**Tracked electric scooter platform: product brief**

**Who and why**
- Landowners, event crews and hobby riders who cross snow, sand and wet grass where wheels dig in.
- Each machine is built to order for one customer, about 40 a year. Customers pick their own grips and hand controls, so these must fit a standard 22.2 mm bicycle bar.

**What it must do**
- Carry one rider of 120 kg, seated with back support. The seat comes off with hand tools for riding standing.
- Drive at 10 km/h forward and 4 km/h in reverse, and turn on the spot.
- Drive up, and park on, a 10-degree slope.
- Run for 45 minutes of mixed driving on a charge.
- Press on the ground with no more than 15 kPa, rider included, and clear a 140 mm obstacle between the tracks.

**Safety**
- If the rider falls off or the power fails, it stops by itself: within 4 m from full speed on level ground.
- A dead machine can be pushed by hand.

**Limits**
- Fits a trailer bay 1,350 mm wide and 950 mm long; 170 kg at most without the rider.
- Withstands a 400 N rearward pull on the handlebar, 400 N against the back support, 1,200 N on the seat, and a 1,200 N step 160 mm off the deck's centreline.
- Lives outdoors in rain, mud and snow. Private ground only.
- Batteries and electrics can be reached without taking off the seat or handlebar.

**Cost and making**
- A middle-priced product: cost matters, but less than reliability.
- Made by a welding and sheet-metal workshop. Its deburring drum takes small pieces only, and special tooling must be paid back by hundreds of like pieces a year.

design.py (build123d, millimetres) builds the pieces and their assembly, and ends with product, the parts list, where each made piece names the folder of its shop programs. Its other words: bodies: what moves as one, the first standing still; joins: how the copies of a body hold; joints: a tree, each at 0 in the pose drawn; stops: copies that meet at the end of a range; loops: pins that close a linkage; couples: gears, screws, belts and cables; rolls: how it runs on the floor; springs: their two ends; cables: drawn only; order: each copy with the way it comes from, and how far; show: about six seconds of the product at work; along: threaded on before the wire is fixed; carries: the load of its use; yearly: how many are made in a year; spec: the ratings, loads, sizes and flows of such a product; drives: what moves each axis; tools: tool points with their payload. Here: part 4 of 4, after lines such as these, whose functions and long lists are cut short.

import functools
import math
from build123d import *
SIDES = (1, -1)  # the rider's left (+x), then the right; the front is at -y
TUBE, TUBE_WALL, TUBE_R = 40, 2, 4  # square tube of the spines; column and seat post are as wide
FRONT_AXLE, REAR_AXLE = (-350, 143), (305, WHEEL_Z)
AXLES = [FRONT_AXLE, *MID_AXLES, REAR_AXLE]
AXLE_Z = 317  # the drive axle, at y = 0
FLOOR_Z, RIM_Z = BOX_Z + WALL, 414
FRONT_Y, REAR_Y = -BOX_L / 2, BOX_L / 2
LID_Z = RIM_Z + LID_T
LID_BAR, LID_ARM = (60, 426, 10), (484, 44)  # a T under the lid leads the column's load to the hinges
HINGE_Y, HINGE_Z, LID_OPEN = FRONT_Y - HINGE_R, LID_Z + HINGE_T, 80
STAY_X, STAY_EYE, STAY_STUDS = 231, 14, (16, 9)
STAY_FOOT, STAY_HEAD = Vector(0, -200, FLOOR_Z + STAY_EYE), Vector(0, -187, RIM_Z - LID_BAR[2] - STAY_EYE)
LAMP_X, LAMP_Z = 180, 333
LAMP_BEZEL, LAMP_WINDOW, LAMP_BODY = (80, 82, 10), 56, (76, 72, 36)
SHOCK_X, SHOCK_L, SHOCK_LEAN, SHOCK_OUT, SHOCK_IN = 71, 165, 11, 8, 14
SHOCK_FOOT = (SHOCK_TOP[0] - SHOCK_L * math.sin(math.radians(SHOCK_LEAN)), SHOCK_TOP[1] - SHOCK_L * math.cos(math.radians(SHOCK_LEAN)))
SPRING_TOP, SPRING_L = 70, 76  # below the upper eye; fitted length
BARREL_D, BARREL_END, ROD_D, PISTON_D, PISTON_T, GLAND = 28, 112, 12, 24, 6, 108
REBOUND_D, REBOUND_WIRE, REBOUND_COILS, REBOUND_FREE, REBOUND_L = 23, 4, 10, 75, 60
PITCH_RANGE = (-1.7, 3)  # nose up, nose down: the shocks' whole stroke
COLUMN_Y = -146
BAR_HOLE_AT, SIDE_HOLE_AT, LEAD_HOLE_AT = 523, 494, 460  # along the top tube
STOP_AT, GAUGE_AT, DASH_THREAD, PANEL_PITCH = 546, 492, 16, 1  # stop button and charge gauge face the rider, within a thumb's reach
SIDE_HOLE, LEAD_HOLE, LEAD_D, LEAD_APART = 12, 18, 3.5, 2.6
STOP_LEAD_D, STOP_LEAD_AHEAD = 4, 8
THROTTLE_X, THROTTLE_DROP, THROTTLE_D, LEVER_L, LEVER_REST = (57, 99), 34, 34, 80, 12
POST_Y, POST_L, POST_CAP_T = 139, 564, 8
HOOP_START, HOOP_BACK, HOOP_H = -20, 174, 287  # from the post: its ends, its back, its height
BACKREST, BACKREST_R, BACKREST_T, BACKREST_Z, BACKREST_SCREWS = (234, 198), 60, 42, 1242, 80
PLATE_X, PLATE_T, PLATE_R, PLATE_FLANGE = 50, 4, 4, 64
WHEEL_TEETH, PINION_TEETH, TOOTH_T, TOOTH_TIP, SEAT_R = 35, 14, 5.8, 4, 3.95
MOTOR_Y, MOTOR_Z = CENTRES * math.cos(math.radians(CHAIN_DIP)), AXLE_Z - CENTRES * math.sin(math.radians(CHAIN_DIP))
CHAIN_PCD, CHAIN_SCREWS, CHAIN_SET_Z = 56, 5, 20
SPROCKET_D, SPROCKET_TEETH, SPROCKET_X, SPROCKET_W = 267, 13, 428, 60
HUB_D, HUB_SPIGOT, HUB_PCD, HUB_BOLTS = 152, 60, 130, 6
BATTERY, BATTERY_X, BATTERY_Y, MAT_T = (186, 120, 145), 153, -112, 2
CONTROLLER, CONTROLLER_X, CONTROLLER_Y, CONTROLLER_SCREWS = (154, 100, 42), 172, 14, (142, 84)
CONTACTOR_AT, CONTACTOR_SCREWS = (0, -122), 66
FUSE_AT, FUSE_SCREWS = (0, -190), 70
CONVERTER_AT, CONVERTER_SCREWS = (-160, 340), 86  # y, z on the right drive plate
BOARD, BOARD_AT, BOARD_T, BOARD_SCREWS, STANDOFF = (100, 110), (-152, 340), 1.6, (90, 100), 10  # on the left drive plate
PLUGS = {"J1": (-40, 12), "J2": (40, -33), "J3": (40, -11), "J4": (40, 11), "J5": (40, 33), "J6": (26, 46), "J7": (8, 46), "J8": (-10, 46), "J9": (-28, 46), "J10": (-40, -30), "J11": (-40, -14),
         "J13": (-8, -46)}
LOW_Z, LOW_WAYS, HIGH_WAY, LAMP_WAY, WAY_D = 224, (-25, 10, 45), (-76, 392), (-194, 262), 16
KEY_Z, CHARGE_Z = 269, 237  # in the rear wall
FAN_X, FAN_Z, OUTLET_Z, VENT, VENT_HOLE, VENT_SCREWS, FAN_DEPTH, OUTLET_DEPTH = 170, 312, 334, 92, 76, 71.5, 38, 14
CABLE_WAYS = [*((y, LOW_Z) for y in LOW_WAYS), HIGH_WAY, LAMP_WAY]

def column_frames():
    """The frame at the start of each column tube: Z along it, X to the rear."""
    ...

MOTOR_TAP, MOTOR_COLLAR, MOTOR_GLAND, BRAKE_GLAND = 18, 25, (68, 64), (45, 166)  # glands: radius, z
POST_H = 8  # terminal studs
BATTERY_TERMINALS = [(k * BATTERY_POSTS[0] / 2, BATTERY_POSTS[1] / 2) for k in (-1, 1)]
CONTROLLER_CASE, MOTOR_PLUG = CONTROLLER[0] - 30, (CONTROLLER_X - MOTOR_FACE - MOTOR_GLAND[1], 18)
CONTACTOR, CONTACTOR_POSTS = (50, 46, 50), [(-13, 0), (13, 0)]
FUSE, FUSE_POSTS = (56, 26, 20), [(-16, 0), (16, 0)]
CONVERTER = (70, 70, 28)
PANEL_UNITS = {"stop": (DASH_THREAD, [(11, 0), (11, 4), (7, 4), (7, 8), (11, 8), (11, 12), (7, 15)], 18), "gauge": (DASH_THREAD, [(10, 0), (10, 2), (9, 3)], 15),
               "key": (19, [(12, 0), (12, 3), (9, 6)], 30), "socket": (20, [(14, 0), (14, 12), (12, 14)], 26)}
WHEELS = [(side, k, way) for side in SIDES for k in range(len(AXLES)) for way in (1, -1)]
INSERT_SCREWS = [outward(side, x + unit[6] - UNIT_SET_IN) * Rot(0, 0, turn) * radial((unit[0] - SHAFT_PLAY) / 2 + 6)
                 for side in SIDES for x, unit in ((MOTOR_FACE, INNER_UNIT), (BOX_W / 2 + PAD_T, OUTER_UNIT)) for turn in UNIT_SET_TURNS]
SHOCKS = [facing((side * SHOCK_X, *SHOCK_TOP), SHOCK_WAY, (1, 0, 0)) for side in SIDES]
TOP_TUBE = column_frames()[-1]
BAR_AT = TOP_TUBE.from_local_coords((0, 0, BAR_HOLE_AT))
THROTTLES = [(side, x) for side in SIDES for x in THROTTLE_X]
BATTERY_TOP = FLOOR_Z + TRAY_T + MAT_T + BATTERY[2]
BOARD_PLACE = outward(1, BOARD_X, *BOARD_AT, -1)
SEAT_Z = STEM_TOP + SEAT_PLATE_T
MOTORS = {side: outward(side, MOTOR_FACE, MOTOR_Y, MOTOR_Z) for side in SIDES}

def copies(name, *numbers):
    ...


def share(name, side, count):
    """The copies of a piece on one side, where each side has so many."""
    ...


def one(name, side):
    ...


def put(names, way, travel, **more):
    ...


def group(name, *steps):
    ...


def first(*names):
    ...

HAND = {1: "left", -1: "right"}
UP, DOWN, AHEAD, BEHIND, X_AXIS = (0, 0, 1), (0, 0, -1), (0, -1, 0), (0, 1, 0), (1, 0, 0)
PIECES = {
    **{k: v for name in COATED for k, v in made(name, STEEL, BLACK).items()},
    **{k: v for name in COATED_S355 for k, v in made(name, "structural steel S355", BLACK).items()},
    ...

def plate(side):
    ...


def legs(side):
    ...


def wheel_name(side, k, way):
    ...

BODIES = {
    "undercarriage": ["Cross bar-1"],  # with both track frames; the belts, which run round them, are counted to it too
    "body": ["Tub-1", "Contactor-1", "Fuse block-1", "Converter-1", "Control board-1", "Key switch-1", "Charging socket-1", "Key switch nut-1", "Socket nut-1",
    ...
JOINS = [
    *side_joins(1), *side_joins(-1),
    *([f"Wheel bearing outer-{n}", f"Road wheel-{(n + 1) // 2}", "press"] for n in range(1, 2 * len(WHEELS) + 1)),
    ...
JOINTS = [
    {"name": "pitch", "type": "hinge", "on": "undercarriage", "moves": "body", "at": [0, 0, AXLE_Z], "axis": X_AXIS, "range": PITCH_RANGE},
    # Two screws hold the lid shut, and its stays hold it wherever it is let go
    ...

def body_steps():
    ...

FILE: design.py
def drive_steps(s):
    """A drive plate is fitted out on the bench and lowered in; the half shaft follows from outside."""
    out, inward, name = (s, 0, 0), (-s, 0, 0), f"{HAND[s]} drive"
    key_way, nuts = Vector(0, MOTOR_Y, MOTOR_Z - AXLE_Z).normalized(), share("Weld nut", s, 4)
    electrics = [put(copies("Pillar", 1, 2, 3, 4), inward, 15), put("Control board-1", inward, 15), put(copies("Board screw", 1, 2, 3, 4), inward, 15)] if s > 0 else [
        put("Converter-1", inward, 15), put(copies("Unit screw", 13, 14), inward, 40)]
    return [
        group(name, first(plate(s)), put(one("Chain pan", s), inward, 15), put(nuts[:2], BEHIND, 15), put(nuts[2:], AHEAD, 15), put(share("Grommet", s, len(CABLE_WAYS)), out, 15),
              put([one("Inner bearing housing", s), one("Inner bearing insert", s)], out, 20), put(share("Inner bearing bolt", s, 4), out, 45), put(share("Inner bearing nut", s, 4), inward, 20),
              put([one("Gear motor", s), one("Motor shaft", s), one("Release lever", s)], out, 50), put(share("Motor washer", s, 4), inward, 10), put(share("Motor bolt", s, 4), inward, 30),
              put(one("Motor key", s), key_way, 10), put(one("Pinion", s), inward, 35), put(one("Pinion set screw", s), key_way, 15), *electrics),
        put("@" + name, UP, 220), put(share("Wall screw", s, 4)[:2], AHEAD, 25), put(one("Plate shim", s), UP, 200), put(share("Wall screw", s, 4)[2:], BEHIND, 25),
        put(one("Draw washer", s), BEHIND, 10), put(one("Draw bolt", s), BEHIND, 45),
        put([one("Outer bearing housing", s), one("Outer bearing insert", s)], out, 20), put(share("Outer bearing bolt", s, 4), out, 35),
        put(one("Half shaft", s), out, 300), put(one("Shaft shim", s), inward, 40), put(one("Shaft clip", s), inward, 40),
        *({"put": [f"Insert set screw-{n}"], "path": [at.z_axis.direction * 12, [0, 0, 100]]} for n, at in enumerate(INSERT_SCREWS, 1) if at.position.X * s > 0), put(one("Chain key", s), UP, 100),
        group(name + " wheel", first(one("Chain hub", s)), put(one("Chain wheel", s), inward, 15), put(share("Chain wheel screw", s, CHAIN_SCREWS), inward, 20)),
        {"put": [f"@{name} wheel"], "path": [[-s * 29, 0, 0], [0, 0, 190]]}, put(one("Hub set screw", s), UP, 100),
        {"put": [one("Chain", s)], "in_place": "wound"},  # laid round both wheels and closed with its clip link; it runs, but is counted to the body
    ]


def guard_steps(s):
    name = f"{HAND[s]} guard"
    return [group(name, first(one("Chain guard", s)), put(share("Guard nut", s, 2), (-s, 0, 0), 10)), put("@" + name, UP, 180), put(share("Guard screw", s, 2), (s, 0, 0), 20)]


def wheel_steps(n, side, k, way):
    """The slack belt is pulled off each wheel's place, so that the wheel passes its guide blocks. The rear pair goes on last, with its axle right forward: that gives 54 of slack, and it needs 37."""
    pull = {FRONT_AXLE: (0, -20, 0), REAR_AXLE: (0, 30, -20)}.get(AXLES[k], (0, 0, -20))
    out, back = (side * way, 0, 0), (-side * way, 0, 0)
    rings = lambda i: [f"Wheel bearing outer-{i}", f"Wheel bearing inner-{i}"]
    axle = 2 * (k + 4 * (side < 0)) + 1 + (way < 0) if AXLES[k] != REAR_AXLE else 2 * (side < 0) + 1 + (way < 0)
    fasteners = ("Wheel washer", "Wheel bolt") if AXLES[k] != REAR_AXLE else ("Rear nut",)
    return [group(f"wheel {n}", first(f"Road wheel-{n}"), put(rings(2 * n - 1), back, 20), put(f"Wheel spacer-{n}", out, 40), put(rings(2 * n), out, 20)),
            put(f"@wheel {n}", out, 75, aside={one("Track", side): pull}), *(put(f"{name}-{axle}", out, 30) for name in fasteners)]

def track_steps(s):
    out, inward, name = (s, 0, 0), (-s, 0, 0), HAND[s]
    washers, outer, inner, clips = share("Sprocket washer", s, 2 * HUB_BOLTS), share("Boss bearing outer", s, 2), share("Boss bearing inner", s, 2), share("Circlip", s, 2)
    return [
        put(one("Hub key", s), UP, 20),
        group(name + " sprocket", first(one("Sprocket hub", s)), put(one("Support wheel", s), inward, 30), put(one("Sprocket", s), out, 40), put(washers[::2], inward, 15),
              put(share("Sprocket bolt", s, HUB_BOLTS), inward, 90), put(washers[1::2], out, 35), put(share("Sprocket nut", s, HUB_BOLTS), out, 35)),
        put(f"@{name} sprocket", out, 210), put(one("Hub sleeve", s), out, 135),
        group(name + " frame", first(one("Spine", s)), put(one("Tube cap", s), AHEAD, 10), put(one("Tension lug", s), inward, 10), put(legs(s), UP, 20), put(one("Boss", s), UP, 30),
              put(one("Inner cheek", s), inward, 20), put(one("Outer cheek", s), out, 20), put(share("Wheel axle", s, 4), out, 150),
              put(clips[0], inward, 25), put(clips[1], out, 25), put([outer[0], inner[0]], inward, 25), put(one("Boss sleeve", s), out, 90), put([outer[1], inner[1]], out, 25), put(one("Grease plug", s), UP, 15),
              put(one("Crush sleeve", s), BEHIND, 60), put(one("Rear axle", s), out, 180), put(one("Long spacer", s), inward, 130), put(one("Short spacer", s), out, 95),
              put(one("Tension nut", s), AHEAD, 15), put(one("Tension screw", s), AHEAD, 60)),
        put(f"@{name} frame", out, 260), put(one("End cap", s), out, 20), put(one("End screw", s), out, 40),
    ]


def shock_steps(s):
    out, inward, washers = (s, 0, 0), (-s, 0, 0), share("Shock washer", s, 4)
    return [put([one(name, s) for name in ("Shock body", "Shock rod", "Shock spring", "Rebound spring")], AHEAD, 70), put(washers[::2], out, 10), put(share("Shock bolt", s, 2), out, 55),
            put(washers[1::2], inward, 20), put(share("Shock nut", s, 2), inward, 20)]


def top_steps():
    top = TOP_TUBE.z_dir
    return [
        group("lid", first("Lid-1"), put("Lid bar-1", DOWN, 35), put(copies("Hinge flap", 1, 2), UP, 15), put(["Lid gasket-1", "Lead seal-1"], DOWN, 40),
              *(put([one(f"Stay {end}", s) for end in ("head", "rod", "tube", "foot")], DOWN, 15) for s in SIDES)),
        put("@lid", UP, 230), put(copies("Stay nut", 1, 2), DOWN, 20), *(put(one("Hinge pin", s), (s, 0, 0), 90) for s in SIDES),
        put(copies("Lid screw", 1, 2), BEHIND, 25),
        group("column", first("Foot plate-1"), put("Column foot-1", UP, 20), put("Column knee-1", UP, 20), put("Column top-1", UP, 20), put("Tube cap-3", top, 10), put("Handlebar-1", X_AXIS, 260),
              put("Lead grommet-1", TOP_TUBE.x_dir, 15), put(["Stop button-1", "Charge gauge-1"], TOP_TUBE.x_dir, 25),
              *(put([f"Throttle-{n}", f"Throttle lever-{n}"], (s, 0, 0), 190) for n, (s, _) in enumerate(THROTTLES, 1)),
              put(copies("Throttle screw", 1, 2, 3, 4), UP, 20), *(put(one("Grip", s), (s, 0, 0), 130) for s in SIDES)),
        group("post", first("Foot plate-2"), put("Seat post-1", UP, 20), put("Post cap-1", UP, 20), put("Seat stem-1", UP, 30)),
        put("@column", UP, 30), put("@post", UP, 30), *({"put": copies(name, 1, 2, 3, 4), "path": [[0, 0, 30], [300, 0, 0]]} for name in ("Foot washer", "Foot bolt")),
        group("seat", first("Seat plate-1"), put("Seat socket-1", DOWN, 20), put("Backrest hoop-1", DOWN, 20), put(copies("Hoop plug", 1, 2), AHEAD, 15), put("Saddle-1", UP, 30),
              put(copies("Saddle screw", 1, 2, 3, 4), DOWN, 25), put("Backrest-1", UP, 220), put(copies("Backrest screw", 1, 2, 3, 4), BEHIND, 35)),
        put("@seat", UP, 60), put("Socket washer-1", X_AXIS, 10), put("Socket bolt-1", X_AXIS, 50), put("Socket washer-2", (-1, 0, 0), 18), put("Seat nut-1", (-1, 0, 0), 18),
    ]


ORDER = [
    *body_steps(), *drive_steps(1), *drive_steps(-1), *guard_steps(1), *guard_steps(-1),
    put(copies("Battery", 1, 2), UP, 210), put(copies("Battery strap", 1, 2), UP, 60), put(copies("Strap screw", 1, 2, 3, 4), UP, 220),
    put(copies("Lamp gasket", 1, 2), AHEAD, 10), *(put([one("Lamp", s), one("Lamp lens", s)], AHEAD, 50) for s in SIDES), put(copies("Lamp screw", 1, 2, 3, 4) + copies("Black lamp screw", 1, 2, 3, 4), AHEAD, 20),
    *track_steps(1), group("cross bar", first("Cross bar-1"), put(copies("Lower clevis", 1, 2), AHEAD, 20)), put("@cross bar", (-1, 0, 0), 60), put("Cross bar bolt-1", X_AXIS, 35),
    *track_steps(-1), put("Cross bar bolt-2", (-1, 0, 0), 35),
    {"put": copies("Track", 1, 2), "in_place": "wound"},  # endless: each is hung over its sprocket and bare frame, and tensioned once the wheels are on
    *(step for n, w in enumerate(WHEELS, 1) for step in wheel_steps(n, *w)),
    *shock_steps(1), *shock_steps(-1), *top_steps(),
]


# ---------------------------------------------------------------- cables
def bends(d, corners):
    """Points and directions along straight runs whose corners are rounded to a little over three diameters."""
    corners = [Vector(c) for c in corners]
    ways = [(b - a).normalized() for a, b in zip(corners, corners[1:])]
    points = [(corners[0], ways[0])]
    for corner, a, b in zip(corners[1:], ways, ways[1:]):
        back = 3.4 * d * math.tan(math.radians(a.get_angle(b)) / 2)
        points += [(corner - a * back, a), (corner + b * back, b)]
    return points + [(corners[-1], ways[-1])]


def cable(d, colour, *corners):
    return {"d": d, "finish": f"{colour} rubber", "through": [["body", at, way] for at, way in bends(d, corners)]}


def into_plug(name, lane):
    """The last corner and the end of a lead that comes along the middle bay to a plug of the board."""
    end = (BOARD_PLACE * Pos(*PLUGS[name], BOARD_T)).position
    return (lane, end.Y, end.Z), end


def battery_post(side, pole):
    x, y = BATTERY_TERMINALS[pole > 0]
    return Vector(side * BATTERY_X + x, BATTERY_Y + y, BATTERY_TOP + POST_H)


def unit_post(at, size, post):
    return Vector(at[0] + post[0], at[1] + post[1], FLOOR_Z + size[2] + POST_H)


def terminal(side, k):
    """Plus, minus and the signal plug on a motor controller's inner end."""
    return Vector(side * (CONTROLLER_X - CONTROLLER_CASE / 2 - 4), LOW_WAYS[k], LOW_Z)


def rear_end(name, z):
    return Vector(0, REAR_Y - PANEL_UNITS[name][2], z)


def motor_cables(s):
    gland, brake = ((MOTORS[s] * Pos(r, 0, z)).position for r, z in (MOTOR_GLAND, BRAKE_GLAND))
    top, signal, way = FLOOR_Z + CONTROLLER[2], terminal(s, 2) + (0, -3, 0), LOW_WAYS[2] + 3
    plug, knee, turn = Vector(gland.X, CONTROLLER_Y + MOTOR_PLUG[1], top + 4), gland + (0, 0, 32), brake + (0, 0, 16)
    command, release = into_plug("J6" if s > 0 else "J7", s * 4), into_plug("J8" if s > 0 else "J9", s * 10)
    lamp, front = into_plug("J10" if s > 0 else "J11", s * 4), (LAMP_WAY[0] - 3.5, LAMP_WAY[1])
    fan, tap = Vector(s * (FAN_X + 10), REAR_Y, FAN_Z + 8), brake + (0, 6, 0)
    return [
        cable(9, "black", plug, (plug.X, plug.Y, knee.Z), knee, gland),
        cable(4, "grey", signal, (s * 4, signal.Y, LOW_Z), (s * 4, signal.Y - 10, 275), (s * 4, -60, command[0][2]), *command),
        cable(4, "blue", brake, turn, (turn.X, 66, turn.Z), (turn.X, 66, top + 8), (s * 102, 66, top + 8), (s * 88, way + 6, LOW_Z), (s * 66, way, LOW_Z), (s * 10, way, LOW_Z), (s * 10, 36, 262),
              (s * 10, -60, release[0][2]), *release),
        cable(3, "black", fan, fan + (0, -14, 0), (s * 210, 200, 350), tap + (0, 0, 20), tap),
        cable(4, "black", (s * (LAMP_X - LAMP_BODY[0] / 2), front[0] - 8, LAMP_Z - 20), (s * 78, front[0] - 8, LAMP_Z - 20), (s * 78, *front), (s * 4, *front), *lamp),
    ]


BIGHTS, BIGHT_Z = [("J4", 22, -100), ("J5", 17, -94), ("J3", -9, -212), ("J2", -3, -212)], 319.5  # plug, lane and far end of each lead's slack


def throttle_lead(n, s, x):
    """It loops from the throttle to the back of the column, runs down inside, and hangs in a bight that lets the lid open."""
    outer, d = x == max(THROTTLE_X), LEAD_D
    across, deep = s * LEAD_APART, LEAD_APART if outer else -LEAD_APART
    start = BAR_AT + (s * x, -THROTTLE_D / 2, -THROTTLE_DROP)
    hole, frames = TOP_TUBE.from_local_coords((0, 0, LEAD_HOLE_AT - deep)) + (across, 0, 0), column_frames()
    loop = [(-10, -18, -18), (-34, 10, -34), (-78, 60, -42)] if outer else [(-1, -22, -30), (-6, 2, -64), (-38, 60, -46)]
    mouth = hole + TOP_TUBE.x_dir * 32
    hanging = Edge.make_spline([start, *(start + (s * i, j, k) for i, j, k in loop), mouth], [Vector(AHEAD), -TOP_TUBE.x_dir], scale=False)
    inside = [mouth, hole + TOP_TUBE.x_dir * deep, *(f.origin + (across, deep, 0) for f in frames[:0:-1]), (across, COLUMN_Y + deep, RIM_Z - LID_BAR[2] - 4)]
    on_lid = [(hanging @ (k / 10), hanging % (k / 10)) for k in range(10)] + bends(d, inside)
    plug, lane, far = BIGHTS[n - 1]
    corner, end = into_plug(plug, lane)
    rise = bends(d, [(across, COLUMN_Y + deep, RIM_Z - 22), (lane, COLUMN_Y + deep, BIGHT_Z), (lane, far, BIGHT_Z), (lane, far, end.Z), corner, end])
    return {"d": d, "finish": "black rubber", "through": [["lid", at, way] for at, way in on_lid] + [["body", at, way] for at, way in rise]}


def stop_leads():
    """From the stop button down the column, with a bight for the lid, to the terminals on the contactor; and the gauge's pair. Both pass in front of the handlebar."""
    d, back, front, lane = STOP_LEAD_D, TUBE / 2 - PANEL_UNITS["stop"][2], -14, 9
    inside = lambda x, at, aside=0: TOP_TUBE.from_local_coords((x, aside, at))
    ahead, seal = Vector(0, -STOP_LEAD_AHEAD, 0), Vector(0, COLUMN_Y - STOP_LEAD_AHEAD, RIM_Z - LID_BAR[2] - 4)
    down = [inside(back, STOP_AT), inside(front, STOP_AT), inside(front, LEAD_HOLE_AT), inside(-STOP_LEAD_AHEAD, LEAD_HOLE_AT - 40), *(f.origin + ahead for f in column_frames()[:0:-1]), seal]
    bight = [seal - (0, 0, 8), (lane, seal.Y, 345), (lane, -208, 345), (lane, -208, 292), (lane, -68, 292), (lane + 3, -68, COIL.Z + 8), COIL + (lane + 3, 0, 8)]
    gauge = [inside(TUBE / 2 - PANEL_UNITS["gauge"][2], GAUGE_AT, d), inside(front, GAUGE_AT, d), inside(front, STOP_AT, d), inside(back, STOP_AT, d)]
    return [{"d": d, "finish": "black rubber", "through": [[body, at, way] for body, corners in (("lid", down), ("body", bight)) for at, way in bends(d, corners)]},
            {"d": 2.5, "finish": "black rubber", "through": [["lid", at, way] for at, way in bends(2.5, gauge)]}]


FUSE_IN, FUSE_OUT = (unit_post(FUSE_AT, FUSE, p) for p in FUSE_POSTS[::-1])
MAIN_IN, MAIN_OUT = (unit_post(CONTACTOR_AT, CONTACTOR, p) for p in CONTACTOR_POSTS)
COIL = Vector(CONTACTOR_AT[0], CONTACTOR_AT[1] + CONTACTOR[1] / 2, FLOOR_Z + 36)
FUSE_TAP = Vector(0, FUSE_AT[1], FLOOR_Z + FUSE[2])
CONVERTER_FACE = Vector(CONVERTER[2] - PLATE_X, *CONVERTER_AT)
OVER = HIGH_WAY[1]  # above the battery straps
PACK_PLUS, PACK_MINUS = battery_post(1, 1), battery_post(-1, -1)
KEY_END, SOCKET_END, MINUS = rear_end("key", KEY_Z), rear_end("socket", CHARGE_Z), terminal(-1, 1)

# Rails
#   48 V, 46 A rated and 60 A peak: the two 24 V batteries in series, the 100 A main fuse, the contactor, both motor controllers; 10 mm2 silicone wire (d 6).
#   48 V, 5 A: control fuse, key switch, the stop button at the handlebar, then the contactor's coil, the converter, the charge gauge and J13 of the board.
#     The stop button, pressed or pulled by its lanyard, drops the contactor and the 12 V rail: the drives are cut and the brakes close, whatever the board does.
#   48 V, 5 A: charging socket, charging fuse, batteries.
#   12 V, 10 A: converter to J1 of the control board; it feeds the brakes (2 x 0.8 A), the fans (2 x 0.25 A), the lamps (2 x 1.5 A) and the board's 5 V regulator.
#   5 V, 0.1 A: processor, throttles and thermistors.
# Loads and inputs
#   Each motor: its own controller, by one cable of three 4 mm2 phases and five Hall cores (d 9). Controllers: J6 and J7 (torque, direction, regeneration, pulse count, ground).
#   Each motor's brake, thermistor and fan: four cores to J8 or J9; the brakes are switched apart, by Q2 and Q3. A hand release opens its thermistor's loop, which bars the drive.
#   Lamps: J10 and J11, switched by Q1. Throttles: J2 to J5 (5 V, signal, ground). Stop button and gauge: three cores down the column.
#   Battery voltage: two cores to J13, the board's only JST VH plug (pitch 3.96); its 48 V lead fits none of the XA plugs (pitch 2.5).
# Driving and stopping. With 120 kg in the saddle the tail lifts at 0.27 g, or 51 N m a track, and the nose at 67 N m a track.
#   The board closes a speed loop for each track, so a track whose throttle is eased is held back by its motor, in a turn or downhill. It gathers speed at 1 m/s2, to 10 km/h forward and 4 in reverse.
#   The motors are the service brake. With the throttles let go they slow at 1.2 m/s2 on the level, and the reverse levers meter more; both tracks together get 70 N m rearward at most, and each 60 N m forward (35 A).
#   Torque is cut back from 110 C in a winding, and the scooter is brought to rest at 130 C or at 46 V, before the batteries switch themselves off.
CABLES = [
    cable(6, "red", battery_post(-1, 1), (battery_post(-1, 1).X, *HIGH_WAY), (battery_post(1, -1).X, *HIGH_WAY), battery_post(1, -1)),
    cable(6, "red", PACK_PLUS, (PACK_PLUS.X, PACK_PLUS.Y, OVER), (80, LAMP_WAY[0] + 2, OVER), (80, LAMP_WAY[0] + 2, LAMP_WAY[1]), (FUSE_IN.X, FUSE_IN.Y - 2, LAMP_WAY[1]), FUSE_IN),
    cable(6, "red", FUSE_OUT, FUSE_OUT + (0, 0, 53), MAIN_IN + (0, 0, 23), MAIN_IN),
    *(cable(6, "red", MAIN_OUT, MAIN_OUT + (0, 0, 25 - 3 * s), (s * 8, -80, MAIN_OUT.Z + 25 - 3 * s), (s * 8, -80, LOW_Z), (s * 8, LOW_WAYS[0], LOW_Z), terminal(s, 0)) for s in SIDES),
    cable(6, "black", PACK_MINUS, (PACK_MINUS.X, PACK_MINUS.Y, OVER), (-102, -32, OVER), (-102, -32, 275), MINUS + (4, 0, 26), MINUS + (4, 0, 0)),
    cable(6, "black", MINUS + (0, -2, 0), terminal(1, 1) + (0, -2, 0)),
    cable(3, "red", FUSE_TAP, FUSE_TAP + (0, 0, 20), (0, -160, 305), (0, -70, 300), (0, 170, KEY_Z - 4), KEY_END + (0, 0, -4)),
    cable(3, "red", KEY_END + (0, 0, 4), (0, 170, KEY_Z + 4), (0, 100, 300), (0, -20, 310), (0, -55, COIL.Z), COIL),
    cable(3, "black", COIL + (-12, 0, -12), (-12, -88, COIL.Z - 12), (-2, -62, LOW_Z - 9), (-2, LOW_WAYS[1] + 3, LOW_Z - 7), (-36, LOW_WAYS[1] + 3, LOW_Z - 2), MINUS + (0, 3, -2)),
    cable(4, "grey", COIL + (-10, 0, 8), (-10, -84, COIL.Z + 8), (-8, -88, 320), CONVERTER_FACE + (15, 20, -15), CONVERTER_FACE + (0, 20, -15)),
    cable(4, "grey", CONVERTER_FACE + (0, 0, -20), CONVERTER_FACE + (22, 0, -20), *into_plug("J1", 14)),
    cable(2.5, "grey", CONVERTER_FACE + (0, -15, -8), CONVERTER_FACE + (25, -15, -8), *into_plug("J13", 22)),
    cable(3, "red", SOCKET_END + (4, 0, 0), (4, 170, CHARGE_Z), (4, -70, 284), (4, -165, 284), FUSE_TAP + (4, 0, 20), FUSE_TAP + (4, 0, 0)),
    cable(3, "black", SOCKET_END + (-4, 0, 0), (-4, 170, CHARGE_Z), (-4, 100, LOW_Z - 8), (-4, LOW_WAYS[1] + 3, LOW_Z - 4), (-36, LOW_WAYS[1] + 3, LOW_Z + 2), MINUS + (0, 3, 2)),
    *motor_cables(1), *motor_cables(-1), *stop_leads(),
    *(throttle_lead(n, *t) for n, t in enumerate(THROTTLES, 1)),
]

CHAIN_RATIO, CHAIN_YIELD = WHEEL_TEETH / PINION_TEETH, 0.96
LAP = round(math.pi * SPROCKET_D)  # travel for one turn of the sprockets
MOTOR_RATED, MOTOR_PEAK, MOTOR_RPM = 18, 54, 500  # at the gearbox's output
PEAK_AMPS, LIMIT_AMPS = 75, 35  # the motor's peak, which the drive is built to bear, and the controller's limit, which keeps the nose down

product = {
    "name": "Tracked electric scooter",
    "yearly": 40,
    "pieces": PIECES,
    "bodies": BODIES,
    "joins": JOINS,
    "joints": JOINTS,
    "stops": [{"joint": "lid", "at": LID_OPEN, "between": ["Stay rod-1", "Stay tube-1"]}],
    "loops": [{"between": [f"{HAND[s]} shock rod", "undercarriage"], "at": [s * SHOCK_X, *SHOCK_FOOT], "axis": X_AXIS} for s in SIDES]
             + [{"between": [f"{HAND[s]} stay rod", "lid"], "at": STAY_HEAD + (s * STAY_X, 0, 0), "axis": X_AXIS} for s in SIDES],
    "couples": [
        *({"follows": f"{HAND[s]} motor", "drive": f"{HAND[s]} track", "ratio": CHAIN_RATIO, "between": [one("Pinion", s), one("Chain wheel", s)], "belt": one("Chain", s)} for s in SIDES),
        # The sprocket drives the belt by its lugs, and the road wheels only roll on the belt's inner face
        *({"follows": wheel_name(*w), "drive": f"{HAND[w[0]]} track", "between": [f"Road wheel-{n}", one("Sprocket", w[0])], "belt": one("Track", w[0])} for n, w in enumerate(WHEELS, 1)),
    ],
    "springs": [{"copy": one(name, s), "from": [f"{HAND[s]} shock body", (at * Pos(0, 0, -on_body)).position], "to": [f"{HAND[s]} shock rod", (at * Pos(0, 0, -on_rod)).position]}
                for name, on_body, on_rod in (("Shock spring", SPRING_TOP, SPRING_TOP + SPRING_L), ("Rebound spring", GLAND, GLAND - REBOUND_L)) for s, at in zip(SIDES, SHOCKS)],
    "drives": [{"joint": f"{HAND[s]} track", "by": [one("Gear motor", s), one("Motor shaft", s)], "rated": round(MOTOR_RATED * CHAIN_RATIO * CHAIN_YIELD),
                "peak": round(MOTOR_PEAK * LIMIT_AMPS / PEAK_AMPS * CHAIN_RATIO * CHAIN_YIELD), "speed": MOTOR_RPM * 6 / CHAIN_RATIO, "brake": True} for s in SIDES],
    "tools": [{"on": "Saddle-1", "at": [0, POST_Y, SEAT_Z + 60], "payload_kg": 120}],
    "carries": [{"on": ["Saddle-1"], "newtons": 1200}],
    "rolls": {"along": AHEAD, "wheels": []},  # it runs on its two belts and steers by their difference in speed; no wheel touches the floor
    "cables": CABLES,
    "order": ORDER,
    "show": [
        {"light": True, "seconds": 0.4},
        {"move": {"pitch": PITCH_RANGE[0], "left forward lever": 24, "right forward lever": 24}, "seconds": 0.5},
        {"move": {"left track": 360, "right track": 360, "roll": LAP}, "seconds": 2},
        {"move": {"pitch": PITCH_RANGE[1], "left forward lever": 0, "right forward lever": 0}, "seconds": 0.6},
        {"move": {"pitch": 0, "left reverse lever": 24, "right reverse lever": 24}, "seconds": 0.6},
        {"move": {"left track": 0, "right track": 0, "roll": 0}, "seconds": 2},
        {"move": {"left reverse lever": 0, "right reverse lever": 0}, "seconds": 0.4},
    ],
    "spec": {"grams": 140000, "volts": 48, "watts": 2000, "loads": [
        {"on": "Handlebar-1", "newtons": 400, "way": BEHIND, "at": BAR_AT}, {"on": "Backrest-1", "newtons": 400, "way": BEHIND, "at": [0, POST_Y + HOOP_BACK - BACKREST_T, BACKREST_Z]},
        {"on": "Lid-1", "newtons": 1200, "way": DOWN, "at": [160, 0, LID_Z]},
        *({"joint": f"{HAND[s]} track", "newton_metres": round(MOTOR_PEAK * CHAIN_RATIO * CHAIN_YIELD)} for s in SIDES)]},
}
